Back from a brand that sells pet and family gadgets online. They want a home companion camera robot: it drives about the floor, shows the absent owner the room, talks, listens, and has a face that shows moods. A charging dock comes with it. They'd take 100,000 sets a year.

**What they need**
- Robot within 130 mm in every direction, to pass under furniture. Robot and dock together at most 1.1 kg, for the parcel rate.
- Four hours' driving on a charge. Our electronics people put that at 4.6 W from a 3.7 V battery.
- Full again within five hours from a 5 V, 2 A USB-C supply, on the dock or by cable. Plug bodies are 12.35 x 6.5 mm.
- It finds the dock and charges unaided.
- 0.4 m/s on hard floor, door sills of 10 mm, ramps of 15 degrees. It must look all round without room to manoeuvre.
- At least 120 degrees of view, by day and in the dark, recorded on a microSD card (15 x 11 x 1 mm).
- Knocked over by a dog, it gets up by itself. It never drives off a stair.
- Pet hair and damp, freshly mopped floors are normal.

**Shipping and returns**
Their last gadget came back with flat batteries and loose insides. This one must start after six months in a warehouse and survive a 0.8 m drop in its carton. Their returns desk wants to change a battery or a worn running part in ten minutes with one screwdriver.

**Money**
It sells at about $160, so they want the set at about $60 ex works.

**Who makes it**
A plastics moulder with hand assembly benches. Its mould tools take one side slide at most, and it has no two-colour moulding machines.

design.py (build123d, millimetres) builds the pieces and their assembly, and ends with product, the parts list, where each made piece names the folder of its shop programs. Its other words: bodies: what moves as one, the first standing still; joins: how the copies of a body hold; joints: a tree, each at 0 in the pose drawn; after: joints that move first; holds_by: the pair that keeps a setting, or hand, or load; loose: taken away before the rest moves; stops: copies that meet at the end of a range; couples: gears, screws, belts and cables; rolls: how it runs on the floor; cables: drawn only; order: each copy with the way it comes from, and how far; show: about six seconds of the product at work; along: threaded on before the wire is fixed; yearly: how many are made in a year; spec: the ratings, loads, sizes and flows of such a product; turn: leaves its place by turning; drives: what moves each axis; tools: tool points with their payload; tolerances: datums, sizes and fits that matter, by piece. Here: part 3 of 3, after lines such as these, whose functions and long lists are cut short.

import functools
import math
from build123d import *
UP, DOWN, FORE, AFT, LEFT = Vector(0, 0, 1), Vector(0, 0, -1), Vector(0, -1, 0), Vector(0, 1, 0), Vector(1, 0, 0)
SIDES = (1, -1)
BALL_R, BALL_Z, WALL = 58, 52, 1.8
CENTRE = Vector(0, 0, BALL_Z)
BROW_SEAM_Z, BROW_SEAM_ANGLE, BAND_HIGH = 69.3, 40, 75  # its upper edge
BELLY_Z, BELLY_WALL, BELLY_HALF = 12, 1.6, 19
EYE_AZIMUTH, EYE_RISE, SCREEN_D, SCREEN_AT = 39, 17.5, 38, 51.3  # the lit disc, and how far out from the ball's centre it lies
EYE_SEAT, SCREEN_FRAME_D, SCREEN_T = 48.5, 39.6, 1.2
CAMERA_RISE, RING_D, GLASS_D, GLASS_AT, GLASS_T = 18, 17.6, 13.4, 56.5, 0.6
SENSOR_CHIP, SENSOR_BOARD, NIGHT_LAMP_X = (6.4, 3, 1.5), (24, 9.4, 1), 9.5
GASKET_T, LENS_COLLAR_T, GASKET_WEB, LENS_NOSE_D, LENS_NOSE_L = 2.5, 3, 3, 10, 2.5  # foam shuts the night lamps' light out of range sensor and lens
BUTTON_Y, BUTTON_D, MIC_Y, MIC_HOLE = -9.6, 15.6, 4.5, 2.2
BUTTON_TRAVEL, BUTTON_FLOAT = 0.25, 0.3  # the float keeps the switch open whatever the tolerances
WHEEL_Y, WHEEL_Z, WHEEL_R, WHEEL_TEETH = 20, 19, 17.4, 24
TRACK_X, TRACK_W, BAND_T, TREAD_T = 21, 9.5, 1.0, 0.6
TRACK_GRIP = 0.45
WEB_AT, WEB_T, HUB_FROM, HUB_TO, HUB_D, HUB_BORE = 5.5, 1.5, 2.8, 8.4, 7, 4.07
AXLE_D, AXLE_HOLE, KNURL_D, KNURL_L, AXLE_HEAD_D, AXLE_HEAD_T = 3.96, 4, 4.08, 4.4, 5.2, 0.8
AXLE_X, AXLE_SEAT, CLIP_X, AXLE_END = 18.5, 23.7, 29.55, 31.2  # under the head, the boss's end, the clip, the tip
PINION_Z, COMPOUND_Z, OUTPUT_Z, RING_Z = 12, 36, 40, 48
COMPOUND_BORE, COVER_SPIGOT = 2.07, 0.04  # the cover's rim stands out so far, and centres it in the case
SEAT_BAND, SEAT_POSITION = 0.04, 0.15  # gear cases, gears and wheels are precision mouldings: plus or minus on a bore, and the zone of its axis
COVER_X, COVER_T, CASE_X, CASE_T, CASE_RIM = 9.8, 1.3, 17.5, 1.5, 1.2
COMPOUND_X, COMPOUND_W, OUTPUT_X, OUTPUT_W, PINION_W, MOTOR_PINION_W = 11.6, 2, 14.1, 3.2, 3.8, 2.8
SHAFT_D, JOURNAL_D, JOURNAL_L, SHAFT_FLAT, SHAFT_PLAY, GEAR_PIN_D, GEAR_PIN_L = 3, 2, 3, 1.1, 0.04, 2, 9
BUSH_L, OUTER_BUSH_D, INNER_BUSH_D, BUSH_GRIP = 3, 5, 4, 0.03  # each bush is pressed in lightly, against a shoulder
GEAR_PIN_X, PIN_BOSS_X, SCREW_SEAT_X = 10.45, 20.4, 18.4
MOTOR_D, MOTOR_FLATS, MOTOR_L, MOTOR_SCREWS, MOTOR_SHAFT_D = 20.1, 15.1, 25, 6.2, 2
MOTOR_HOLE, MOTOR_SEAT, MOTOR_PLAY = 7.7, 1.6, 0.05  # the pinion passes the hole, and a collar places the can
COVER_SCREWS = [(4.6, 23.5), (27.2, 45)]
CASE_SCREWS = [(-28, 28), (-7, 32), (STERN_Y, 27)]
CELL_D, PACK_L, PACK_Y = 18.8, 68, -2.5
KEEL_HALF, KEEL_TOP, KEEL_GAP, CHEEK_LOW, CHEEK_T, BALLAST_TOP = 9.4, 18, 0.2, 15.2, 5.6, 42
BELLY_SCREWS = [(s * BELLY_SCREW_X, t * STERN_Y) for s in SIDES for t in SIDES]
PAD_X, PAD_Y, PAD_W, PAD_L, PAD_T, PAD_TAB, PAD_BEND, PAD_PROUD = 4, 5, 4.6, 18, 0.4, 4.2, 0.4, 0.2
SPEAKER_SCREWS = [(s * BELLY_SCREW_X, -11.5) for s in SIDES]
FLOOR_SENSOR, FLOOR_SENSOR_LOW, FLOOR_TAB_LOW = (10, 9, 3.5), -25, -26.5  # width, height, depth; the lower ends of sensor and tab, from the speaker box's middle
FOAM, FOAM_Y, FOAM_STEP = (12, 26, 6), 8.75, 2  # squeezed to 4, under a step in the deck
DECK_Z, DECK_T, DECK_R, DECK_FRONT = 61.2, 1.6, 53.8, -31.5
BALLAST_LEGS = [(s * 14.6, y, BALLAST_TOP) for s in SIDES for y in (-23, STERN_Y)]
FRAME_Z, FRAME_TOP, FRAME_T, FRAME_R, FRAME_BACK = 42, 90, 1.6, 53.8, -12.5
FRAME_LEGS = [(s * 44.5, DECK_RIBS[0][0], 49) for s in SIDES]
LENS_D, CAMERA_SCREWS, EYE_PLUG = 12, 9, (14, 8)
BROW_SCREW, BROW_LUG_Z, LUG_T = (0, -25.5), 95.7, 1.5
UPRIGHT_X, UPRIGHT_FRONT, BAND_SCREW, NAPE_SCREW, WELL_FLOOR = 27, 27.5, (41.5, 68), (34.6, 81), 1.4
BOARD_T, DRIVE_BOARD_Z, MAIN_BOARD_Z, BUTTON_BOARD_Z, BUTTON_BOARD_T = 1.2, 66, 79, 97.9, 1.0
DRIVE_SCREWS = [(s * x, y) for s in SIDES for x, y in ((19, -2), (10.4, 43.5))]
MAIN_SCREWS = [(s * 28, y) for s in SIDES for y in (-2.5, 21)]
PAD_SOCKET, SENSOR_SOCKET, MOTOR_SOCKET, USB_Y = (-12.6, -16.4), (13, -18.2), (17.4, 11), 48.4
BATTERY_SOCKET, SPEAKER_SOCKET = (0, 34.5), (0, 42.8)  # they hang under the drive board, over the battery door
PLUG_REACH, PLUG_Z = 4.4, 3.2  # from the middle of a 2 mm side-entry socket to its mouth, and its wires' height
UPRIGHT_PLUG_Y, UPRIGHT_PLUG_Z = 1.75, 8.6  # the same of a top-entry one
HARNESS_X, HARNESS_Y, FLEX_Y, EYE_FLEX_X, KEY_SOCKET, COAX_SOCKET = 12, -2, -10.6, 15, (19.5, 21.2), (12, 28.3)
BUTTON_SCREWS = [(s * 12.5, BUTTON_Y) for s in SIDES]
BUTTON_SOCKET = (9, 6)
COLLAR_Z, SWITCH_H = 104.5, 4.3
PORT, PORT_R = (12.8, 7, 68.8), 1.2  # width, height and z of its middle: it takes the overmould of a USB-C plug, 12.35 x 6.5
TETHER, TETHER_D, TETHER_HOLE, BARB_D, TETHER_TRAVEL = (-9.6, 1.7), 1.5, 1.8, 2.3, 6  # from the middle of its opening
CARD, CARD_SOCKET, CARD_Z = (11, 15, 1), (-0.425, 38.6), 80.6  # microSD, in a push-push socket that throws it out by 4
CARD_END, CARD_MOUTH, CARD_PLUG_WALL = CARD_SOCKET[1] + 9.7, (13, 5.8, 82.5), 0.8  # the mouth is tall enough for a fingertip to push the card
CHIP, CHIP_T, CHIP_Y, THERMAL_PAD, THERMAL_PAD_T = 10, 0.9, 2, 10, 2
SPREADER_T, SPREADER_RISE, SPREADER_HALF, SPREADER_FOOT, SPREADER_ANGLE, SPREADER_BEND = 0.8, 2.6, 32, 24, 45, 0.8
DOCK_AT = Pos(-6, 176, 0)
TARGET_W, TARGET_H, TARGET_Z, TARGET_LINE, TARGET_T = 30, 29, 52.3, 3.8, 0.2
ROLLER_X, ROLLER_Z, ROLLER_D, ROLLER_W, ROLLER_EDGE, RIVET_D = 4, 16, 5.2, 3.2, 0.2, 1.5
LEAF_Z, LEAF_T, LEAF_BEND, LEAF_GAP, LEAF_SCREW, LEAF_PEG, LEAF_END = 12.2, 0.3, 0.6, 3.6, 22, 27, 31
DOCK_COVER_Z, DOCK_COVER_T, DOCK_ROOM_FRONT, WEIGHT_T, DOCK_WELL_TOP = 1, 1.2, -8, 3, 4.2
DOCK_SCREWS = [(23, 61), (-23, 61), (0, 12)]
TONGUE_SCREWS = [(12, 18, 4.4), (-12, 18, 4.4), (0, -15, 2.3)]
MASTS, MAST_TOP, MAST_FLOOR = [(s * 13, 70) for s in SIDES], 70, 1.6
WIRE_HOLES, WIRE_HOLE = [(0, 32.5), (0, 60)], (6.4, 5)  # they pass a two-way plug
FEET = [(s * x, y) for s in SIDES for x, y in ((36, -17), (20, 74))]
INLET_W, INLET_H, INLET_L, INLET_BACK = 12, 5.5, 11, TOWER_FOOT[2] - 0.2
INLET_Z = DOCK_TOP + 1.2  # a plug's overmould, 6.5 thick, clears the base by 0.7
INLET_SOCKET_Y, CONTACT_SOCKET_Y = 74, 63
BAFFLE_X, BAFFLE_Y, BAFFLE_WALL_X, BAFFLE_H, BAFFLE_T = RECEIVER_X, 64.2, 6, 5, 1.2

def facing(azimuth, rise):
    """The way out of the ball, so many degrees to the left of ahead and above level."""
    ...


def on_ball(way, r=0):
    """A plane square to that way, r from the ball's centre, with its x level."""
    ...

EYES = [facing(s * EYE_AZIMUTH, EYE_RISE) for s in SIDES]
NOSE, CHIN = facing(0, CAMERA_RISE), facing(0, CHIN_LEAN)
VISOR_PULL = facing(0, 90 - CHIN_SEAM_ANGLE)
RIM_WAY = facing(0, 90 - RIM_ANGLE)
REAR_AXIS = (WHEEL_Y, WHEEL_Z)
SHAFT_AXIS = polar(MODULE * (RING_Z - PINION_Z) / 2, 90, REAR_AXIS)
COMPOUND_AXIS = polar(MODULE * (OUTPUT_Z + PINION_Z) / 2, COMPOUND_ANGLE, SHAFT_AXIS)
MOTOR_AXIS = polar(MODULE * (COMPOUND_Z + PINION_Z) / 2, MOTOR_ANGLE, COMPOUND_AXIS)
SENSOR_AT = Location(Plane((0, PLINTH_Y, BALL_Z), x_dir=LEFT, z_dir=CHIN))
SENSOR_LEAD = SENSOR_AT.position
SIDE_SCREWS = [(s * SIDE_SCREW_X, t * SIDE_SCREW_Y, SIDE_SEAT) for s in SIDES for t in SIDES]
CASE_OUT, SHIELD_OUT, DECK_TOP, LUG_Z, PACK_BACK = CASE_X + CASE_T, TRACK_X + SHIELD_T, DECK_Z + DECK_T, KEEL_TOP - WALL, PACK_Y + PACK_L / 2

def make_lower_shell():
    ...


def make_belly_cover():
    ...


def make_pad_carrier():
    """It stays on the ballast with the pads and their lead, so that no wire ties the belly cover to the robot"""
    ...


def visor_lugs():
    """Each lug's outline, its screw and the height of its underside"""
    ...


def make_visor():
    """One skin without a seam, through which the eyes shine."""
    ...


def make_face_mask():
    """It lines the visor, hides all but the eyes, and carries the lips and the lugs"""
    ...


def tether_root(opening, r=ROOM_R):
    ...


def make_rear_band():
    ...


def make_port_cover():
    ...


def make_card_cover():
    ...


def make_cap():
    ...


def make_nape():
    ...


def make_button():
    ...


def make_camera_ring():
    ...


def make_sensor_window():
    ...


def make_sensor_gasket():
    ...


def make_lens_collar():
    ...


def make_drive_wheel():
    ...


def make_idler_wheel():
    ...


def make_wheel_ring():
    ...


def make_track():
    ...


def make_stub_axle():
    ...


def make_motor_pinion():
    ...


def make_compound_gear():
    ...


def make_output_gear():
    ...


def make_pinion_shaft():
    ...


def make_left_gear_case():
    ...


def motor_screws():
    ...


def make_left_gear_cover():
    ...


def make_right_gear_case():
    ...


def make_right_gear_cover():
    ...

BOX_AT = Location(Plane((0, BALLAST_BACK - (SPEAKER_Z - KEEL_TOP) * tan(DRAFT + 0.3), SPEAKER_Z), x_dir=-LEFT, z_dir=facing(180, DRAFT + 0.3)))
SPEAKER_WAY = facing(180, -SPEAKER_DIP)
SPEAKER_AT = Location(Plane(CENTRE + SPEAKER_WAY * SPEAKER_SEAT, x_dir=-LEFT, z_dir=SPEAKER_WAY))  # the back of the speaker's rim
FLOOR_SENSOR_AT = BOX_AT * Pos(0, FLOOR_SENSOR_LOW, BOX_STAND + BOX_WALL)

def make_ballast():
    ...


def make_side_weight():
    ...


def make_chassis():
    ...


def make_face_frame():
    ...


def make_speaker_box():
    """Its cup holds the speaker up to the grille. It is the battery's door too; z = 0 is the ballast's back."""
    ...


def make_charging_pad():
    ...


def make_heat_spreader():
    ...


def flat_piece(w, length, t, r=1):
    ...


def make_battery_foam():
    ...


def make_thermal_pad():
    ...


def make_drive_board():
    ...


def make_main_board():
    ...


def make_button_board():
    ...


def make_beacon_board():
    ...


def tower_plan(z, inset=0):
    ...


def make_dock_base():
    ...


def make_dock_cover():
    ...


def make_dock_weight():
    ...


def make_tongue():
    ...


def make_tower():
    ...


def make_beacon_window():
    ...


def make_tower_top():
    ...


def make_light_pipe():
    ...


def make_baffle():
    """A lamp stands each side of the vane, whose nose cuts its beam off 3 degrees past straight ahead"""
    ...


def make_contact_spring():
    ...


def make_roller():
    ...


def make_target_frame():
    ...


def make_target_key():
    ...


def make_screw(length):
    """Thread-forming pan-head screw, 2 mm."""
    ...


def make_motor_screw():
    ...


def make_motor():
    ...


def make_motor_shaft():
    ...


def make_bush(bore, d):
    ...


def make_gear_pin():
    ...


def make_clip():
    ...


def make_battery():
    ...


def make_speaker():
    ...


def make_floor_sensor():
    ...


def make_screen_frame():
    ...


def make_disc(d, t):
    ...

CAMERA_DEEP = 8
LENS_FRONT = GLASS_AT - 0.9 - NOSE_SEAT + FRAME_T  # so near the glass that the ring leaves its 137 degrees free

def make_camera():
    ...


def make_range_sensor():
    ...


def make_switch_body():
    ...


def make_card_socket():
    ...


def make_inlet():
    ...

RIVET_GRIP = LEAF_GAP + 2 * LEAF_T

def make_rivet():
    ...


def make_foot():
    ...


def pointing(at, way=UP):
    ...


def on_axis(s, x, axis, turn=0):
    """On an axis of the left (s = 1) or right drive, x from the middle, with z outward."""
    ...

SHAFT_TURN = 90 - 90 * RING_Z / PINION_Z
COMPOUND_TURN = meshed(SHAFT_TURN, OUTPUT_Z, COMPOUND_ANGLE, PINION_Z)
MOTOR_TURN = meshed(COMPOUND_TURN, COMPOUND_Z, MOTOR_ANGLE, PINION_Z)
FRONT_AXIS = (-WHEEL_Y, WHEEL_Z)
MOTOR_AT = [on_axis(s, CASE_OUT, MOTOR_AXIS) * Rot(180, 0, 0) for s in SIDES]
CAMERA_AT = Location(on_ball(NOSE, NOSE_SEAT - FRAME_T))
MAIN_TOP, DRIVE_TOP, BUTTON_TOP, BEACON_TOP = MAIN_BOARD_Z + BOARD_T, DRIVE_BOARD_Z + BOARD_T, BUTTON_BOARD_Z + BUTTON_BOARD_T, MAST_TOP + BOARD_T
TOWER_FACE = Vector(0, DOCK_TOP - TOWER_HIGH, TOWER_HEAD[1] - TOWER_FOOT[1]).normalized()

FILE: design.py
TARGET_AT = DOCK_AT * Location(Plane((0, tower_plan(TARGET_Z)[0][1] - tower_plan(TARGET_Z)[0][2], TARGET_Z), x_dir=LEFT, z_dir=TOWER_FACE))
ANTENNAS = [(s * 17, -20) for s in SIDES]

SCREW_PLACES = {
    "Gear cover screw": [pointing((s * SCREW_SEAT_X, y, z), LEFT * s) for s in SIDES for y, z in COVER_SCREWS],
    "Gear case screw": [pointing((s * SCREW_SEAT_X, y, z), LEFT * s) for s in SIDES for y, z in CASE_SCREWS],
    "Speaker box screw": [BOX_AT * Pos(x, y, WELL_FLOOR) for x, y in SPEAKER_SCREWS],
    "Side weight screw": [Pos(x, y, z + LUG_T) for x, y, z in SIDE_SCREWS],
    "Belly screw": [pointing((x, y, LUG_Z - WELL_FLOOR), DOWN) for x, y in BELLY_SCREWS],
    "Chassis screw": [Pos(x, y, z + WELL_FLOOR) for x, y, z in BALLAST_LEGS],
    "Drive board screw": [Pos(x, y, DRIVE_TOP) for x, y in DRIVE_SCREWS],
    "Main board screw": [Pos(x, y, MAIN_TOP + SPREADER_T) for x, y in MAIN_SCREWS],
    "Camera screw": [CAMERA_AT * Pos(s * CAMERA_SCREWS, 0, FRAME_T) for s in SIDES],
    "Face frame screw": [Pos(x, y, z + WELL_FLOOR) for x, y, z in FRAME_LEGS],
    "Visor screw": [Pos(x, y, z + LUG_T) for _, (x, y), z in visor_lugs()],
    "Rear screw": [pointing((s * UPRIGHT_X, y + WELL_FLOOR, z), AFT) for y, z in (BAND_SCREW, NAPE_SCREW) for s in SIDES],
    "Button board screw": [pointing((x, y, BUTTON_BOARD_Z), DOWN) for x, y in BUTTON_SCREWS],
    "Contact screw": [DOCK_AT * Pos(s * ROLLER_X, LEAF_SCREW, LEAF_Z + LEAF_T) for s in SIDES],
    "Tongue screw": [DOCK_AT * pointing(spot, DOWN) for spot in TONGUE_SCREWS],
    "Tower screw": [DOCK_AT * pointing((x, y, MAST_TOP - MAST_FLOOR), DOWN) for x, y in MASTS],
    "Dock cover screw": [DOCK_AT * pointing((x, y, DOCK_WELL_TOP - WELL_FLOOR), DOWN) for x, y in DOCK_SCREWS],
}
LONG_SCREWS = ("Belly screw", "Main board screw", "Tongue screw", "Tower screw")

if __name__ == "__main__":
    screw, long_screw = make_screw(6), make_screw(8)
    assembly = Compound(children=[
        Location() * make_lower_shell(),  # Lower shell-1
        Location() * make_belly_cover(),  # Belly cover-1
        Location() * make_pad_carrier(),  # Pad carrier-1
        Location() * make_visor(),  # Visor-1
        Location() * make_face_mask(),  # Face mask-1
        Location() * make_rear_band(),  # Rear band-1
        Location() * make_port_cover(),  # Port cover-1
        Location() * make_card_cover(),  # Card cover-1
        Location() * make_cap(),  # Cap-1
        Location() * make_nape(),  # Nape-1
        Location() * make_button(),  # Button-1
        Location(on_ball(NOSE)) * make_camera_ring(),  # Camera ring-1
        Location(on_ball(NOSE, GLASS_AT)) * make_disc(GLASS_D, GLASS_T),  # Camera glass-1
        Location(on_ball(FORE)) * make_sensor_window(),  # Sensor window-1
        *[on_axis(s, TRACK_X, (0, WHEEL_Z - TRACK_GRIP)) * make_track() for s in SIDES],  # Track
        *[on_axis(s, TRACK_X, REAR_AXIS) * make_drive_wheel() for s in SIDES],  # Drive wheel
        *[on_axis(s, TRACK_X, FRONT_AXIS, 180 / WHEEL_TEETH) * make_idler_wheel() for s in SIDES],  # Idler wheel
        *[on_axis(s, TRACK_X, axis, turn) * make_wheel_ring() for axis, turn in ((REAR_AXIS, 0), (FRONT_AXIS, 180 / WHEEL_TEETH)) for s in SIDES],  # Wheel ring
        *[pointing((s * AXLE_X, *axis), LEFT * -s) * make_stub_axle() for axis in (REAR_AXIS, FRONT_AXIS) for s in SIDES],  # Stub axle
        *[on_axis(s, CLIP_X, axis) * make_clip() for axis in (REAR_AXIS, FRONT_AXIS) for s in SIDES],  # Wheel clip
        Location() * make_left_gear_case(),  # Left gear case-1
        Location() * make_right_gear_case(),  # Right gear case-1
        Location() * make_left_gear_cover(),  # Left gear cover-1
        Location() * make_right_gear_cover(),  # Right gear cover-1
        *[on_axis(s, OUTPUT_X, SHAFT_AXIS, SHAFT_TURN) * make_pinion_shaft() for s in SIDES],  # Pinion shaft
        *[on_axis(s, OUTPUT_X, SHAFT_AXIS, SHAFT_TURN) * make_output_gear() for s in SIDES],  # Output gear
        *[on_axis(s, COMPOUND_X, COMPOUND_AXIS, COMPOUND_TURN) * make_compound_gear() for s in SIDES],  # Compound gear
        *[on_axis(s, COMPOUND_X, MOTOR_AXIS, MOTOR_TURN) * make_motor_pinion() for s in SIDES],  # Motor pinion
        *[on_axis(s, GEAR_PIN_X, COMPOUND_AXIS) * make_gear_pin() for s in SIDES],  # Gear pin
        *[on_axis(s, CASE_X, SHAFT_AXIS) * make_bush(SHAFT_D, OUTER_BUSH_D) for s in SIDES],  # Outer bush
        *[on_axis(s, OUTPUT_X - 0.2 - BUSH_L, SHAFT_AXIS) * make_bush(JOURNAL_D, INNER_BUSH_D) for s in SIDES],  # Inner bush
        *[place * make_motor() for place in MOTOR_AT],  # Motor
        *[place * make_motor_shaft() for place in MOTOR_AT],  # Motor shaft
        *[pointing((s * CASE_X, y, z), LEFT * -s) * make_motor_screw() for s in SIDES for y, z in motor_screws()],  # Motor screw
        Location() * make_ballast(),  # Ballast-1
        *[Rot(0, 0, turn) * make_side_weight() for turn in (0, 180)],  # Side weight

        *[Pos(s * PAD_X, PAD_Y, BELLY_Z - PAD_PROUD) * Rot(0, 0, 90) * make_charging_pad() for s in SIDES],  # Charging pad
        Pos(0, PACK_Y, KEEL_TOP) * make_battery(),  # Battery-1
        Pos(0, FOAM_Y, DECK_Z - FOAM_STEP - FOAM[2]) * make_battery_foam(),  # Battery foam-1
        BOX_AT * make_speaker_box(),  # Speaker box-1
        SPEAKER_AT * make_speaker(),  # Speaker-1
        FLOOR_SENSOR_AT * make_floor_sensor(),  # Floor sensor-1
        Location() * make_chassis(),  # Chassis-1
        Pos(0, 0, DRIVE_BOARD_Z) * make_drive_board(),  # Drive board-1
        Pos(0, 0, MAIN_BOARD_Z) * make_main_board(),  # Main board-1
        Pos(0, CHIP_Y, MAIN_TOP) * flat_piece(CHIP, CHIP, CHIP_T, 0.2),  # Video processor-1
        Pos(0, CHIP_Y, MAIN_TOP + CHIP_T) * make_thermal_pad(),  # Thermal pad-1
        Pos(0, 0, MAIN_TOP) * make_heat_spreader(),  # Heat spreader-1
        Pos(*CARD_SOCKET, MAIN_TOP) * make_card_socket(),  # Card socket-1
        Pos(0, CARD_END - CARD[1] / 2, CARD_Z) * flat_piece(*CARD, 0.8),  # Memory card-1
        Location() * make_face_frame(),  # Face frame-1
        *[Location(on_ball(way, EYE_SEAT)) * make_screen_frame() for way in EYES],  # Eye screen frame
        *[Location(on_ball(way, SCREEN_AT - SCREEN_T)) * make_disc(SCREEN_D, SCREEN_T) for way in EYES],  # Eye screen glass
        CAMERA_AT * make_camera(),  # Camera-1
        CAMERA_AT * Pos(0, 0, LENS_FRONT - LENS_NOSE_L) * make_lens_collar(),  # Lens collar-1
        SENSOR_AT * make_range_sensor(),  # Range sensor-1
        SENSOR_AT * Pos(0, 0, SENSOR_BOARD[2]) * make_sensor_gasket(),  # Sensor gasket-1
        *[Pos(x, y, FRAME_TOP) * flat_piece(20, 7, 0.3) for x, y in ANTENNAS],  # Antenna
        Pos(0, 0, BUTTON_BOARD_Z) * make_button_board(),  # Button board-1
        Pos(0, BUTTON_Y, BUTTON_TOP) * make_switch_body(),  # Switch body-1
        Pos(0, BUTTON_Y, BUTTON_TOP + SWITCH_H - 1.6) * make_disc(3.5, 1.6),  # Switch plunger-1
        Pos(0, MIC_Y, BUTTON_TOP) * make_disc(4, 1.5),  # Microphone-1
        DOCK_AT * make_dock_base(),  # Dock base-1
        DOCK_AT * make_dock_cover(),  # Dock cover-1
        DOCK_AT * Pos(0, 0, DOCK_COVER_Z + DOCK_COVER_T) * make_dock_weight(),  # Dock weight-1
        DOCK_AT * make_tongue(),  # Tongue-1
        DOCK_AT * make_tower(),  # Tower-1
        DOCK_AT * make_tower_top(),  # Tower top-1
        DOCK_AT * make_beacon_window(),  # Beacon window-1
        DOCK_AT * make_light_pipe(),  # Light pipe-1
        DOCK_AT * Pos(0, 0, MAST_TOP) * make_beacon_board(),  # Beacon board-1
        *[DOCK_AT * Pos(s * BAFFLE_X, BAFFLE_Y, BEACON_TOP) * make_baffle() for s in SIDES],  # Baffle
        TARGET_AT * make_target_frame(),  # Target frame-1
        TARGET_AT * make_target_key(),  # Target key-1
        *[DOCK_AT * Pos(s * ROLLER_X, 0, LEAF_Z) * make_contact_spring() for s in SIDES],  # Contact spring
        *[DOCK_AT * pointing((s * ROLLER_X - ROLLER_W / 2, 0, ROLLER_Z), LEFT) * make_roller() for s in SIDES],  # Roller
        *[DOCK_AT * pointing((s * ROLLER_X + RIVET_GRIP / 2, 0, ROLLER_Z), LEFT) * make_rivet() for s in SIDES],  # Roller rivet
        DOCK_AT * Pos(0, INLET_BACK, INLET_Z) * make_inlet(),  # Power inlet-1
        *[DOCK_AT * Pos(x, y, DOCK_COVER_Z) * make_foot() for x, y in FEET],  # Foot
        *[place * long_screw for place in SCREW_PLACES["Tower screw"]],  # Tower screw
        *[place * screw for place in SCREW_PLACES["Gear cover screw"]],  # Gear cover screw
        *[place * screw for place in SCREW_PLACES["Gear case screw"]],  # Gear case screw
        *[place * screw for place in SCREW_PLACES["Speaker box screw"]],  # Speaker box screw
        *[place * screw for place in SCREW_PLACES["Side weight screw"]],  # Side weight screw
        *[place * long_screw for place in SCREW_PLACES["Belly screw"]],  # Belly screw
        *[place * screw for place in SCREW_PLACES["Chassis screw"]],  # Chassis screw
        *[place * screw for place in SCREW_PLACES["Drive board screw"]],  # Drive board screw
        *[place * long_screw for place in SCREW_PLACES["Main board screw"]],  # Main board screw
        *[place * screw for place in SCREW_PLACES["Camera screw"]],  # Camera screw
        *[place * screw for place in SCREW_PLACES["Face frame screw"]],  # Face frame screw
        *[place * screw for place in SCREW_PLACES["Visor screw"]],  # Visor screw
        *[place * screw for place in SCREW_PLACES["Rear screw"]],  # Rear screw
        *[place * screw for place in SCREW_PLACES["Button board screw"]],  # Button board screw
        *[place * screw for place in SCREW_PLACES["Contact screw"]],  # Contact screw
        *[place * long_screw for place in SCREW_PLACES["Tongue screw"]],  # Tongue screw
        *[place * screw for place in SCREW_PLACES["Dock cover screw"]],  # Dock cover screw
    ])


def made(name, material, finish, **more):
    return {name: {"folder": name.lower().replace(" ", "_"), "material": material, "finish": finish, **more}}


def bought(name, what, material, finish, grams, **more):
    return {name: {"bought": what, "material": material, "finish": finish, "grams": grams, **more}}


def copies(name, *numbers):
    return [f"{name}-{n}" for n in numbers or range(1, len(SCREW_PLACES[name]) + 1)]


def put(names, way=None, travel=20):
    names = [names] if isinstance(names, str) else names
    return {"put": names, "from": way, "travel": travel} if way else {"put": names}


def group(name, *steps):
    return {"group": name, "steps": list(steps)}


def lead(d, finish, *points, body="frame"):
    """A cable through points, each with the way it runs there."""
    at = DOCK_AT if body == "dock" else Location()
    return {"d": d, "finish": finish, "through": [[body, (at * Pos(p)).position, Vector(way).normalized()] for p, way in points]}


def drive_steps(s, n, side):
    """One drive is built aside, screwed to the ballast, and gets its wheels and track."""
    out, inward = LEFT * s, LEFT * -s
    return [
        group(f"{side} lid", put(f"{side.title()} gear cover-1"), put(f"Inner bush-{n}", out)),
        group(f"{side} motor", put([f"Motor-{n}", f"Motor shaft-{n}"]), put(f"Motor pinion-{n}", inward)),  # pressed on until the anvil meets the shaft's end
        group(f"{side} drive", put(f"{side.title()} gear case-1"), put(copies("Stub axle", n, n + 2), inward, 25), put(f"Outer bush-{n}", inward), put(f"Gear pin-{n}", inward),
              put(f"@{side} motor", out), put(copies("Motor screw", 2 * n - 1, 2 * n), inward), put(f"Pinion shaft-{n}", out, 25), put(f"Output gear-{n}", inward),
              put(f"Compound gear-{n}", inward), put(f"@{side} lid", inward), put(copies("Gear cover screw", 2 * n - 1, 2 * n), out)),
        put(f"@{side} drive", out, 30), put(copies("Gear case screw", 3 * n - 2, 3 * n - 1, 3 * n), out),
        group(f"{side} rear wheel", put(f"Drive wheel-{n}"), put(f"Wheel ring-{n}", inward)), put(f"@{side} rear wheel", out),
        group(f"{side} front wheel", put(f"Idler wheel-{n}"), put(f"Wheel ring-{n + 2}", inward)), put(f"@{side} front wheel", out),
        {"put": copies("Wheel clip", n, n + 2), "path": [FORE * 6.5, out * 12]},
        {"put": [f"Track-{n}"], "in_place": "opened"},  # it is endless, and is stretched over the wheels
    ]


def hinge(name, s, x, axis, on="frame"):
    return {"name": name, "type": "hinge", "on": on, "moves": name, "at": [s * x, *axis], "axis": [1, 0, 0]}


def close_bore(at, d, **more):
    return {"at": at, "d": d, "size": [-SEAT_BAND, SEAT_BAND], **more}


def case_tolerances(s):
    """The seats that set the gears' centres, from the motor's face, the bush and the gear pin."""
    bush, pin, axle = ([s * (CASE_OUT - 0.1), *axis] for axis in (SHAFT_AXIS, COMPOUND_AXIS, REAR_AXIS))
    collar = [s * (CASE_OUT + MOTOR_SEAT / 2), MOTOR_AXIS[0] + MOTOR_D / 2 + MOTOR_PLAY, MOTOR_AXIS[1]]
    return {"datums": [[s * CASE_OUT, MOTOR_AXIS[0], MOTOR_AXIS[1] + 6], bush, pin],
            "features": [close_bore(bush, OUTER_BUSH_D - BUSH_GRIP), close_bore(pin, GEAR_PIN_D + 0.05, position=SEAT_POSITION), close_bore(axle, AXLE_HOLE, position=SEAT_POSITION),
                         {"at": collar, "position": SEAT_POSITION}]}


def battery_lead(x, finish):
    """From the pack's back end up to its socket, just inside the battery door."""
    y, z = BATTERY_SOCKET[1] + UPRIGHT_PLUG_Y, KEEL_TOP + CELL_D / 2
    return lead(1.4, finish, ((x, PACK_BACK, z), AFT), ((x, y, z + y - PACK_BACK), UP), ((x, y, DRIVE_BOARD_Z - UPRIGHT_PLUG_Z), UP))


def pad_lead(step, finish, *start):
    """Both pads' leads rise on the battery's right, a step apart, and pass in front of the chassis's leg."""
    x, y = PAD_SOCKET
    return lead(1.2, finish, *start, ((-6.5, step - 4, 18.6), (-0.75, -0.15, 0.62)), ((-10.8, step - 8.5, 27.4), (0, -0.5, 1)), ((-10.8, step - 27.5, 38), (0, -0.7, 0.7)),
                ((-10.6, step - 30, 50), (0.1, 0, 1)), ((step - 7.6, -26.6, 62), (0.1, 0.1, 1)), ((x - 1 + step * 4 / 3, y - PLUG_REACH, DRIVE_TOP + PLUG_Z), (-0.15, 1, 0)))


def motor_lead(s, pin, finish):
    """One of six wires: the encoder's four, then the motor's two."""
    x, z, side = CASE_OUT + MOTOR_L + 0.8, DRIVE_TOP + PLUG_Z, s * (pin - 2.5)
    y = MOTOR_AXIS[0] + 1.3 * side
    return lead(1.2 if pin > 3 else 0.9, finish, ((s * x, y, MOTOR_AXIS[1] + MOTOR_FLATS / 2), UP), ((s * x, y, DECK_TOP), UP), ((s * (x - z + DECK_TOP), y + 0.6, z), LEFT * -s),
                ((s * (MOTOR_SOCKET[0] + PLUG_REACH), MOTOR_SOCKET[1] + 2 * side, z), LEFT * -s))


def sensor_lead(shift, finish):
    """Its bow under the deck pays out while the face is plugged in."""
    return lead(1.1, finish, (SENSOR_LEAD + LEFT * shift, AFT), ((6 + 0.3 * shift, -42.5 - shift, 48), (0.85, 0.35, -0.35)), ((22 + 0.5 * shift, -33 - shift, 46), (0.7, 0.7, 0.1)),
                ((23.5 + shift, -29.5, 53), (-0.2, -0.1, 1)), ((14.5 + shift, -36, 60.5), (-0.45, -0.1, 0.9)),
                ((13.5 + shift, -31, 67), (0, 0.9, 0.4)), ((SENSOR_SOCKET[0] + shift, SENSOR_SOCKET[1] - 2.6, DRIVE_TOP + 1.5), AFT))


def harness_lead(pin, finish):
    """A loop of 55 mm, so that both ends are plugged in before the main board is laid on."""
    x, mouth, low, high = 1.25 * (pin - 4), HARNESS_Y + 2.5, DRIVE_TOP + 2.4, MAIN_BOARD_Z - 2.2
    r = (high - low) / 2
    return lead(0.9, finish, ((x, mouth, low), AFT), ((x + HARNESS_X / 2, mouth + 21, low), AFT), ((x + HARNESS_X / 2, mouth + 21 + r, low + r), UP),
                ((x + HARNESS_X / 2, mouth + 21, high), FORE), ((x + HARNESS_X, mouth, high), FORE))


def key_lead(pin, finish):
    """Folded twice under the cap: it is plugged into the button board with the helmet held upright behind the robot."""
    x, socket, front, back, top, r = BUTTON_SOCKET[0] + pin - 1.5, KEY_SOCKET[0] + pin - 1.5, BUTTON_SOCKET[1] + 2.6, 31, BUTTON_BOARD_Z - 1.5, 2.5
    return lead(0.7, finish, ((x, front, top), AFT), ((x, back, top), AFT), ((x, back + r, top - r), DOWN), ((x, back, top - 2 * r), FORE), ((x, front, top - 2 * r), FORE),
                ((x, front - r, top - 3 * r), DOWN), ((x, front, top - 4 * r), AFT), ((x, 20, top - 4 * r + 1), AFT), ((socket, back + 4, MAIN_TOP + 2), DOWN),
                ((socket, KEY_SOCKET[1] + 2.6, MAIN_BOARD_Z - 1.5), FORE))


def speaker_lead(s, finish):
    """Out through the box's notch, and in a slack bow up to its socket."""
    start, y = (SPEAKER_AT * Pos(-11.3, s / 2, -1.4)).position, SPEAKER_SOCKET[1] + 0.4
    return lead(0.8, finish, (start, LEFT), (start + LEFT * 4, LEFT), ((22.5, y + 2 + s / 2, 50), (0, -0.5, 1)), ((14, y + s / 2, 57.6), -LEFT), ((3.4, y + s / 2, 57.6), -LEFT), ((0.6 * s, y, DRIVE_BOARD_Z - 5.6), UP))


def floor_sensor_lead(finish):
    """Three cores, up the speaker's other side to the same plug."""
    w, h, t = FLOOR_SENSOR
    start, y = (FLOOR_SENSOR_AT * Pos(w / 2, h - 2, t / 2)).position, SPEAKER_SOCKET[1] + 0.4
    return lead(1.2, finish, (start, -LEFT), ((-14, y + 1, 25.2), -LEFT), ((-21, y + 1.8, 36), UP), ((-22.5, y + 2, 50), (0, -0.5, 1)), ((-14, y, 57.6), LEFT), ((-7, y, 57.6), LEFT),
                ((-4, y, DRIVE_BOARD_Z - 5.6), UP))


def flex_lead(start, way, x):
    """A flat cable, folded twice under the face frame's roof: it reaches its socket with the face held 25 mm ahead."""
    bay = (start.X + x) / 2
    return lead(0.3, "#c98a2b plastic", (start, way), ((bay, -21, 76), UP), ((bay, -25, 79.5), FORE), ((x, -30, 82.5), UP), ((x, -24, 85.5), AFT), ((x, FLEX_Y - 4.4, MAIN_TOP + 1), AFT))


def antenna_lead(x, y):
    s = math.copysign(1, x)
    return lead(0.8, "grey plastic", ((x, y, FRAME_TOP + 0.7), AFT), ((x, FRAME_BACK + 4, FRAME_TOP + 0.7), AFT), ((s * 17, 22, 85.6), (0, 1, -0.25)),
                ((s * COAX_SOCKET[0], COAX_SOCKET[1] + 0.5, MAIN_TOP + 1.6), LEFT * -s))


def dock_leads(s, finish):
    """One pole: from the inlet up to the beacon board, and from there under the base to a contact spring."""
    x, plug, floor = s * 0.7, MAST_TOP - 5.7, DOCK_COVER_Z + DOCK_COVER_T + 0.7
    (_, front), (_, back) = WIRE_HOLES
    inlet = Vector(s, INLET_BACK - INLET_L, INLET_Z + INLET_H / 2)
    return [lead(1.2, finish, (inlet, FORE), (inlet + Vector(0, -4, 4), UP), ((2 * s, INLET_SOCKET_Y - UPRIGHT_PLUG_Y, plug), UP), body="dock"),
            lead(1.2, finish, ((s, CONTACT_SOCKET_Y - UPRIGHT_PLUG_Y, plug), DOWN), ((x, back, 14), DOWN), ((x, back, floor + 4), DOWN), ((x, back - 4, floor), FORE), ((x, front + 4, floor), FORE),
                 ((x, front, floor + 4), UP), ((s * 2.2, LEAF_END - 0.4, LEAF_Z), (0.5 * s, -0.6, 1)), body="dock")]


RED, WHITE, YELLOW = "red plastic", "white plastic", "yellow plastic"
DRIVES = [(1, 1, "left"), (-1, 2, "right")]
PATROL, HOMING = 160, 100  # how far it drives ahead, and back to the dock's lip
GREY, BLACK, DARK, SMOKED, FOAM_BLACK = "#8c8c8e plastic", "#0c0c0d plastic", "#2a2a2b plastic", "#0c0c0d clear", "#303030 foam"
MOTOR = "brushed DC motor 130, 3.7 V, 13000 rpm, 5 mN m and 2 A stalled, with knurled shaft and Hall encoder"
SCREEN = "round colour LCD 1.5 inch with backlight, 3.3 V 0.25 W"
SWITCH = "SMD push switch with snap dome, 6 mm square, 1.6 N"
DOCK_PIECES = ["Dock base-1", "Dock cover-1", "Dock weight-1", "Tongue-1", "Tower-1", "Tower top-1", "Beacon window-1", "Light pipe-1", "Beacon board-1", "Target frame-1", "Target key-1",
               "Power inlet-1", *copies("Foot", 1, 2, 3, 4), *copies("Contact screw"), *copies("Tongue screw"), *copies("Dock cover screw"), *copies("Tower screw"),
               *[f"{name}-{n}" for name in ("Baffle", "Contact spring", "Roller rivet") for n in (1, 2)]]

product = {
    "name": "Companion camera robot with its dock",
    "yearly": 100000,
    "pieces": {
        **made("Lower shell", "ABS", GREY), **made("Belly cover", "ABS", GREY), **made("Cap", "ABS", GREY), **made("Nape", "ABS", GREY), **made("Button", "ABS", GREY),
        **made("Visor", "PC", SMOKED), **made("Face mask", "PC", BLACK), **made("Rear band", "PC", BLACK),  # all pass infrared, for night lamps and dock receivers
        **made("Port cover", "TPE", BLACK), **made("Card cover", "TPE", GREY),
        **made("Camera ring", "PC", DARK), **made("Sensor window", "PC", DARK),  # the ring's black stops infrared, the window's passes it
        **made("Lens collar", "foam", FOAM_BLACK), **made("Sensor gasket", "foam", FOAM_BLACK), **made("Pad carrier", "ABS", GREY),
        **made("Track", "rubber NR", "black rubber"), **made("Drive wheel", "acetal (POM)", DARK), **made("Idler wheel", "acetal (POM)", DARK), **made("Wheel ring", "acetal (POM)", DARK),
        **made("Stub axle", "cold-heading steel C10C", "zinc steel"),
        **made("Left gear case", "PA6-GF30", DARK), **made("Right gear case", "PA6-GF30", DARK), **made("Left gear cover", "PA6-GF30", DARK), **made("Right gear cover", "PA6-GF30", DARK),
        **made("Pinion shaft", "free-cutting steel 11SMnPb30", "nickel"), **made("Output gear", "PA6", "#d9cfae plastic"), **made("Compound gear", "acetal (POM)", "white plastic"),
        **made("Motor pinion", "brass C360", "brass"), **made("Ballast", "zinc", "zinc"), **made("Side weight", "zinc", "zinc"), **made("Charging pad", "brass C260", "gold"),
        **made("Battery foam", "foam", FOAM_BLACK), **made("Speaker box", "ABS", DARK), **made("Chassis", "PC-ABS", DARK), **made("Face frame", "PC-ABS", BLACK),
        **made("Drive board", "FR4", "green"), **made("Main board", "FR4", "green"), **made("Button board", "FR4", "green"), **made("Beacon board", "FR4", "green"),
        **made("Heat spreader", "aluminium 5052-H32", "aluminium"),
        **made("Dock base", "ABS", BLACK), **made("Dock cover", "ABS", BLACK), **made("Tongue", "ABS", BLACK), **made("Tower", "ABS", BLACK), **made("Tower top", "ABS", BLACK),
        **made("Beacon window", "PC", "#160d10 plastic"), **made("Light pipe", "PC", "clear"), **made("Baffle", "ABS", BLACK),
        **made("Dock weight", "galvanised steel DX51D", "zinc steel"), **made("Target frame", "PET", "#d8d8d8 plastic"), **made("Target key", "PET", "#d8d8d8 plastic"),
        **made("Contact spring", "phosphor bronze", "nickel", flexible=True), **made("Roller", "brass C360", "nickel"),
        **bought("Motor", MOTOR, "steel", "zinc steel", 18, threads=[{"male": False, "d": 2, "pitch": 0.4, "from": [s * MOTOR_SCREWS, 0, 0], "to": [s * MOTOR_SCREWS, 0, -3.2]} for s in SIDES]),
        **bought("Motor shaft", MOTOR, "steel", "steel", 1.2),
        **bought("Outer bush", "sintered bronze bush 3 x 5 x 3", "sintered bronze", "bronze", 0.26), **bought("Inner bush", "sintered bronze bush 2 x 4 x 3", "sintered bronze", "bronze", 0.2),
        **bought("Battery", "lithium-ion pack of two 18650 cells, 3.7 V 5000 mAh, with protection board and thermistor", "steel", "#2f62b5 plastic", 98),
        **bought("Speaker", "voice speaker, 28 mm round, 8 ohm 1 W", "zinc steel", "zinc steel", 5.5),
        **bought("Floor sensor", "infrared floor sensor, lamp and phototransistor sealed in a housing 10 x 9 x 3.5, range 60 mm, 3.3 V 0.03 W", "PC", BLACK, 0.4),
        **bought("Eye screen frame", SCREEN, "PC", BLACK, 4), **bought("Eye screen glass", SCREEN, "glass", "#30dcff paint", 3),
        **bought("Camera", "camera module 5 MP, 137 degree lens, infrared cut filter that a coil swings away at night, 3.3 V 0.4 W", "PC", "#18181c plastic", 7),
        **bought("Camera glass", "coated cover glass 13.4 x 0.6", "glass", "clear", 0.2),
        **bought("Range sensor", "time-of-flight range sensor module, 8 x 8 zones over 45 degrees, with two 940 nm lamps, 3.3 V 0.3 W", "FR4", "black plastic", 0.8),
        **bought("Antenna", "adhesive flex antenna 2.4 and 5 GHz", "PET", "#b5762a plastic", 0.3),
        **bought("Video processor", "video processor with memory and neural unit, QFN-88 10 x 10, 0.9 V 0.8 W", "epoxy", "black plastic", 0.3),
        **bought("Thermal pad", "self-adhesive acrylic thermal pad 10 x 10 x 2, 3 W/mK", "rubber", "#7fa6c9 plastic", 0.5),
        **bought("Card socket", "push-push microSD socket, surface mount", "stainless steel 304", "steel", 0.5), **bought("Memory card", "microSD card 32 GB", "epoxy", "black plastic", 0.25),
        **bought("Switch body", SWITCH, "PA6", "black plastic", 0.25), **bought("Switch plunger", SWITCH, "acetal (POM)", "grey plastic", 0.025),
        **bought("Microphone", "SMD microphone, 4 mm round, top port, -38 dB", "aluminium", "aluminium", 0.1),
        **bought("Power inlet", "USB-C power receptacle with leads and its two 5.1 k resistors, 5 V 3 A", "PA6", "black plastic", 1.2),
        "Gear pin": {"bought": "ISO2338 2x9"}, "Motor screw": {"bought": "ISO7045 M2x4"}, "Roller rivet": {"bought": "RIVET 1.5x4.2"}, "Foot": {"bought": "FOOT 8x1"},  # the motor screws are pre-coated with thread lock
        "Wheel clip": {"bought": "DIN6799 3.2"}, **{name: {"bought": "TAPPING 2x8" if name in LONG_SCREWS else "TAPPING 2x6"} for name in SCREW_PLACES},
    },
    "bodies": {
        "frame": ["Lower shell-1"],
        **{f"{side} {body}": names for _, n, side in DRIVES for body, names in (
            ("wheel", [f"Drive wheel-{n}", f"Wheel ring-{n}"]), ("idler", [f"Idler wheel-{n}", f"Wheel ring-{n + 2}"]), ("pinion", [f"Pinion shaft-{n}", f"Output gear-{n}"]),
            ("compound", [f"Compound gear-{n}"]), ("rotor", [f"Motor shaft-{n}", f"Motor pinion-{n}"]), ("roller", [f"Roller-{n}"]))},
        "button": ["Button-1", "Switch plunger-1"], "port cover": ["Port cover-1"], "dock": DOCK_PIECES,
    },
    "joins": [
        *[join for _, n, side in DRIVES for join in (
            [f"Wheel ring-{n}", f"Drive wheel-{n}", "weld"], [f"Wheel ring-{n + 2}", f"Idler wheel-{n}", "weld"],
            *[[axle, f"{side.title()} gear case-1", "press"] for axle in copies("Stub axle", n, n + 2)],  # the knurl keeps it from turning; head and clip hold it lengthwise
            [f"Outer bush-{n}", f"{side.title()} gear case-1", "press"], [f"Inner bush-{n}", f"{side.title()} gear cover-1", "press"],
            [f"Output gear-{n}", f"Pinion shaft-{n}", "press"],  # the flat carries the torque, and the gear is shut in between the bushes
            [f"Motor pinion-{n}", f"Motor shaft-{n}", "press"],  # on the shaft's knurl
            [f"Charging pad-{n}", "Pad carrier-1", "glue"], [f"Eye screen frame-{n}", "Face frame-1", "glue"],
            [f"Antenna-{n}", "Face frame-1", "glue"], [f"Baffle-{n}", "Beacon board-1", "glue"], [f"Roller rivet-{n}", f"Contact spring-{n}", "stake"])],
        ["Visor-1", "Face mask-1", "glue"], ["Camera ring-1", "Visor-1", "glue"], ["Camera glass-1", "Camera ring-1", "glue"], ["Sensor window-1", "Visor-1", "glue"],
        ["Nape-1", "Cap-1", "glue"], ["Speaker-1", "Speaker box-1", "glue"], ["Floor sensor-1", "Speaker box-1", "glue"], ["Battery foam-1", "Chassis-1", "glue"], ["Range sensor-1", "Face frame-1", "glue"],
        ["Pad carrier-1", "Ballast-1", "glue"], ["Lens collar-1", "Camera-1", "glue"], ["Sensor gasket-1", "Range sensor-1", "glue"],
        ["Thermal pad-1", "Video processor-1", "glue"], ["Video processor-1", "Main board-1", "solder"], ["Card socket-1", "Main board-1", "solder"],
        ["Memory card-1", "Card socket-1", "press"],  # the socket's latch and contact springs hold it
        ["Card cover-1", "Nape-1", "press"],  # its soft plug grips in the mouth; drawn out, it bends aside on its stem
        ["Switch body-1", "Button board-1", "solder"], ["Microphone-1", "Button board-1", "solder"],
        ["Beacon window-1", "Tower-1", "glue"], ["Light pipe-1", "Tower top-1", "glue"], ["Target frame-1", "Tower-1", "glue"], ["Target key-1", "Tower-1", "glue"],
        # These three only rest until the tower screws draw the top down, which clamps tower and board
        ["Tower-1", "Dock base-1", "rests"], ["Tower top-1", "Tower-1", "rests"], ["Beacon board-1", "Dock base-1", "rests"],
        ["Power inlet-1", "Dock base-1", "glue"], ["Dock weight-1", "Dock cover-1", "glue"],
        *[[f"Foot-{n}", "Dock base-1" if y < 0 else "Dock cover-1", "glue"] for n, (_, y) in enumerate(FEET, 1)],
    ],
    "joints": [
        *[joint for s, _, side in DRIVES for joint in (
            hinge(f"{side} wheel", s, TRACK_X + TRACK_W / 2, REAR_AXIS), hinge(f"{side} idler", s, TRACK_X + TRACK_W / 2, FRONT_AXIS), hinge(f"{side} pinion", s, CASE_OUT, SHAFT_AXIS),
            hinge(f"{side} compound", s, OUTPUT_X, COMPOUND_AXIS), hinge(f"{side} rotor", s, CASE_OUT, MOTOR_AXIS),
            hinge(f"{side} roller", 1, DOCK_AT.position.X + s * ROLLER_X, (DOCK_AT.position.Y, ROLLER_Z), "dock"))],  # docked, each roller also sinks 2.5 on its leaf, with 0.9 N
        {"name": "button", "type": "slide", "on": "frame", "moves": "button", "at": [0, BUTTON_Y, COLLAR_Z], "axis": DOWN, "range": [-BUTTON_FLOAT, BUTTON_TRAVEL], "holds_by": ["Switch body-1", "Switch plunger-1"]},
        {"name": "port cover", "type": "turn-slide", "on": "frame", "moves": "port cover", "at": tether_root(PORT), "axis": AFT, "range": {"slide": [0, TETHER_TRAVEL], "turn": [-180, 0]},
         "after": {"port cover.slide": TETHER_TRAVEL}, "holds_by": ["Port cover-1", "Rear band-1"]},
        # No joint ties dock and robot: the dock stands on the floor, and the robot drives anywhere and backs up its ramp onto the rollers
        {"name": "dock", "type": "slide", "on": "frame", "moves": "dock", "at": DOCK_AT.position, "axis": AFT, "range": [-HOMING, PATROL], "loose": True},
    ],
    "stops": [{"joint": "button", "at": -BUTTON_FLOAT, "between": ["Button-1", "Cap-1"]}, {"joint": "button", "at": BUTTON_TRAVEL, "between": ["Switch plunger-1", "Switch body-1"]}],
    "couples": [couple for _, n, side in DRIVES for couple in (
        {"follows": f"{side} idler", "drive": f"{side} wheel", "between": [f"Idler wheel-{n}", f"Drive wheel-{n}"], "belt": f"Track-{n}"},
        {"follows": f"{side} pinion", "drive": f"{side} wheel", "ratio": RING_Z / PINION_Z, "between": [f"Pinion shaft-{n}", f"Drive wheel-{n}"]},
        {"follows": f"{side} compound", "drive": f"{side} pinion", "ratio": -OUTPUT_Z / PINION_Z, "between": [f"Compound gear-{n}", f"Output gear-{n}"]},
        {"follows": f"{side} rotor", "drive": f"{side} compound", "ratio": -COMPOUND_Z / PINION_Z, "between": [f"Motor pinion-{n}", f"Compound gear-{n}"]})],
    # Through its bridge a stalled motor draws 1.65 A: 4.1 mN m x 40 x 0.73 gives 0.12 N m. A slope of 15 degrees takes 0.022 N m. 13000 rpm / 40 gives 0.61 m/s.
    "drives": [{"joint": f"{side} wheel", "by": [f"Motor-{n}", f"Motor shaft-{n}"], "rated": 0.035, "peak": 0.12, "speed": 1800} for _, n, side in DRIVES],
    "rolls": {"along": FORE, "wheels": [[f"{side} wheel", f"Drive wheel-{n}"] for _, n, side in DRIVES]},  # it runs on the tracks, and steers by their difference
    "tools": [{"on": "Camera-1", "at": CENTRE + NOSE * BALL_R, "payload_kg": 0}],
    # Rails: 5 V 2 A from the dock's inlet, through its 2.6 A fuse and rollers to the pads, or from USB-C. With 0.3 ohm on the way, 4.4 V reach the switching charger, which works down to 3.9.
    # On a supply the system rail runs from the input through a pair of diodes, at 4 to 4.7 V, and the charger takes 1.5 A at most; else the battery feeds the rail through a transistor, at 3.5 to 4.2 V.
    # The battery is fused at 4 A on two wires a pole, takes 1.3 to 1.6 A while the robot records, and is full in about 4 hours.
    # Held for 3 s, the key has the charger part battery and system (5 uA; so it is shipped). The key or the dock starts it again.
    # The system rail feeds bridges, amplifier, night lamps and main board. 3.3 V 0.6 A from the drive board's regulator for controller, encoders and sensors.
    # 3.3 V 2 A and 0.95 V 2 A from the main board's converters, and 1.8 V 0.6 A, for processor, radio, card, camera, eyes and microphone.
    # Each motor: a DRV8212P bridge (4 A peak) and the controller's two encoder inputs, six wires. Speaker: PAM8302A, two wires.
    # Range sensor: the controller's I2C, six cores. Its lowest zones see the floor 140 to 190 mm ahead, and so a stair's edge; the robot stops within 100.
    # Floor sensor: 3.3 V and an analogue input of the controller, three cores in the speaker's plug, which has five ways like the battery's beside it and so is keyed differently. The sensor is lit in reverse, which is held to 0.2 m/s.
    # Camera and eyes: the processor, a flat cable each; the camera's filter coil: a DRV8837. Key and microphone: charger and processor, four wires. Antennas: the radio, a coax each.
    # There is no brake and no stop button: the controller puts both bridges to sleep on a stall, a tilt, a low battery or lost commands.
    "cables": [
        *[battery_lead(2 * pin - 4, finish) for pin, finish in enumerate((RED, BLACK, YELLOW, BLACK, RED))],
        pad_lead(0, RED, ((-PAD_X, PAD_Y - PAD_L / 2 + 0.6, BELLY_Z + PAD_TAB - 0.4), (-0.65, -0.1, 0.75))),
        pad_lead(1.5, BLACK, ((PAD_X, PAD_Y + PAD_L / 2 - PAD_T, BELLY_Z + 3.2), FORE), ((0, 1.5, 15.6), (-0.7, -0.7, 0.1))),
        *[motor_lead(s, pin, finish) for s in SIDES for pin, finish in enumerate((BLACK, YELLOW, WHITE, WHITE, RED, BLACK))],
        speaker_lead(-1, RED), speaker_lead(1, BLACK), floor_sensor_lead(BLACK), sensor_lead(-0.6, RED), sensor_lead(0.6, BLACK),
        *[harness_lead(pin, finish) for pin, finish in enumerate((WHITE, YELLOW, YELLOW, RED, RED, BLACK, BLACK, WHITE, WHITE))],
        *[key_lead(pin, finish) for pin, finish in enumerate((RED, YELLOW, WHITE, BLACK))],
        flex_lead((CAMERA_AT * Pos(0, 6, -CAMERA_DEEP)).position, UP - NOSE, 0),
        *[flex_lead(CENTRE + way * (EYE_SEAT - 2), UP * 0.4 - way, s * EYE_FLEX_X) for s, way in zip(SIDES, EYES)],
        *[antenna_lead(x, y) for x, y in ANTENNAS], *dock_leads(-1, RED), *dock_leads(1, BLACK),
    ],
    "spec": {"size": [116, 116, 111], "grams": 950, "volts": 3.7, "watts": 4.6, "run_hours": 4},
    "tolerances": {
        **{f"{side.title()} gear case": case_tolerances(s) for s, _, side in DRIVES},
        **{name: {"features": [close_bore([0, 0, WEB_AT], HUB_BORE)]} for name in ("Drive wheel", "Idler wheel")},
        "Compound gear": {"features": [close_bore([0, 0, COMPOUND_W], COMPOUND_BORE)]},
    },
    "order": [
        put("Ballast-1"), group("pads", put("Pad carrier-1"), put(copies("Charging pad", 1, 2), DOWN)), put("@pads", DOWN), *[step for drive in DRIVES for step in drive_steps(*drive)],
        group("deck", put("Chassis-1"), put("Battery foam-1", DOWN, 30)), put("@deck", UP, 40), put(copies("Chassis screw"), UP, 40),
        put("Drive board-1", UP, 30), put(copies("Drive board screw"), UP),
        group("main", put("Main board-1"), put(["Video processor-1", "Card socket-1"], UP), put("Thermal pad-1", UP)), put("@main", UP), put("Heat spreader-1", UP), put(copies("Main board screw"), UP),
        group("face", put("Face frame-1"), put("Camera-1", -NOSE, 30), put(copies("Camera screw"), NOSE), put("Lens collar-1", NOSE),
              put("Range sensor-1", CHIN), put("Sensor gasket-1", CHIN), put(copies("Antenna", 1, 2), UP),
              *[put([f"Eye screen frame-{n}", f"Eye screen glass-{n}"], way) for n, way in enumerate(EYES, 1)]),
        put("@face", FORE, 50), put(copies("Face frame screw"), UP, 60),
        group("mask", put("Face mask-1"), put("Visor-1", VISOR_PULL, 60), put("Sensor window-1", FORE), put("Camera ring-1", NOSE), put("Camera glass-1", NOSE)),
        put("@mask", VISOR_PULL, 70), put(copies("Visor screw"), UP),
        put("Rear band-1", AFT, 40), put(copies("Rear screw", 1, 2), AFT), put("Port cover-1", AFT),
        group("keypad", put("Button board-1"), put(["Switch body-1", "Switch plunger-1"], UP), put("Microphone-1", UP)),
        group("helmet", put("Cap-1"), put("Button-1", DOWN, 45), put("@keypad", DOWN, 45), put(copies("Button board screw"), DOWN), put("Nape-1", -RIM_WAY, 40)),
        put("@helmet", facing(180, BROW_SEAM_ANGLE + 2), 80), put(copies("Rear screw", 3, 4), AFT), put("Memory card-1", AFT, 30), put("Card cover-1", AFT),
        # The battery is plugged in last, so no board is handled live. With the lower shell's four screws out, tracks, wheels, speaker and battery door lie open.
        put("Battery-1", AFT, 95), group("battery door", put("Speaker box-1"), put("Floor sensor-1", AFT), put("Speaker-1", SPEAKER_WAY)), put("@battery door", AFT, 30), put(copies("Speaker box screw"), facing(180, 1)),
        group("bowl", put("Lower shell-1"), put(copies("Side weight", 1, 2), UP, 60), put(copies("Side weight screw"), UP, 40)), put("@bowl", DOWN, 70),
        put("Belly cover-1", DOWN), put(copies("Belly screw"), DOWN),
        group("dock", put("Dock base-1"),
        *[step for n in (1, 2) for step in (group(f"contact {n}", put(f"Contact spring-{n}"), put(f"Roller-{n}", UP), put(f"Roller rivet-{n}", LEFT)), put(f"@contact {n}", UP))],
        put(copies("Contact screw"), UP), put("Tongue-1", UP), put(copies("Tongue screw"), DOWN), put("Power inlet-1", UP),
        group("beacon", put("Beacon board-1"), put(copies("Baffle", 1, 2), UP)), put("@beacon", UP),
        group("sleeve", put("Tower-1"), put("Beacon window-1", FORE), put(["Target frame-1", "Target key-1"], FORE)), put("@sleeve", UP, 80),
        group("lid", put("Tower top-1"), put("Light pipe-1", UP, 30)), put("@lid", UP, 35), put(copies("Tower screw"), DOWN, 80),
        group("sole", put("Dock cover-1"), put("Dock weight-1", UP)), put("@sole", DOWN), put(copies("Dock cover screw"), DOWN), put(copies("Foot", 1, 2, 3, 4), DOWN)), put("@dock", AFT, 50),
    ],
    "show": [{"move": {"button": BUTTON_TRAVEL}, "seconds": 0.4}, {"move": {"button": 0}, "seconds": 0.3}, {"light": True, "seconds": 0.5},
             *[{"move": {"roll": way, "dock": way}, "seconds": seconds} for way, seconds in ((PATROL, 1.6), (-HOMING, 2.4), (0, 1))]],
}
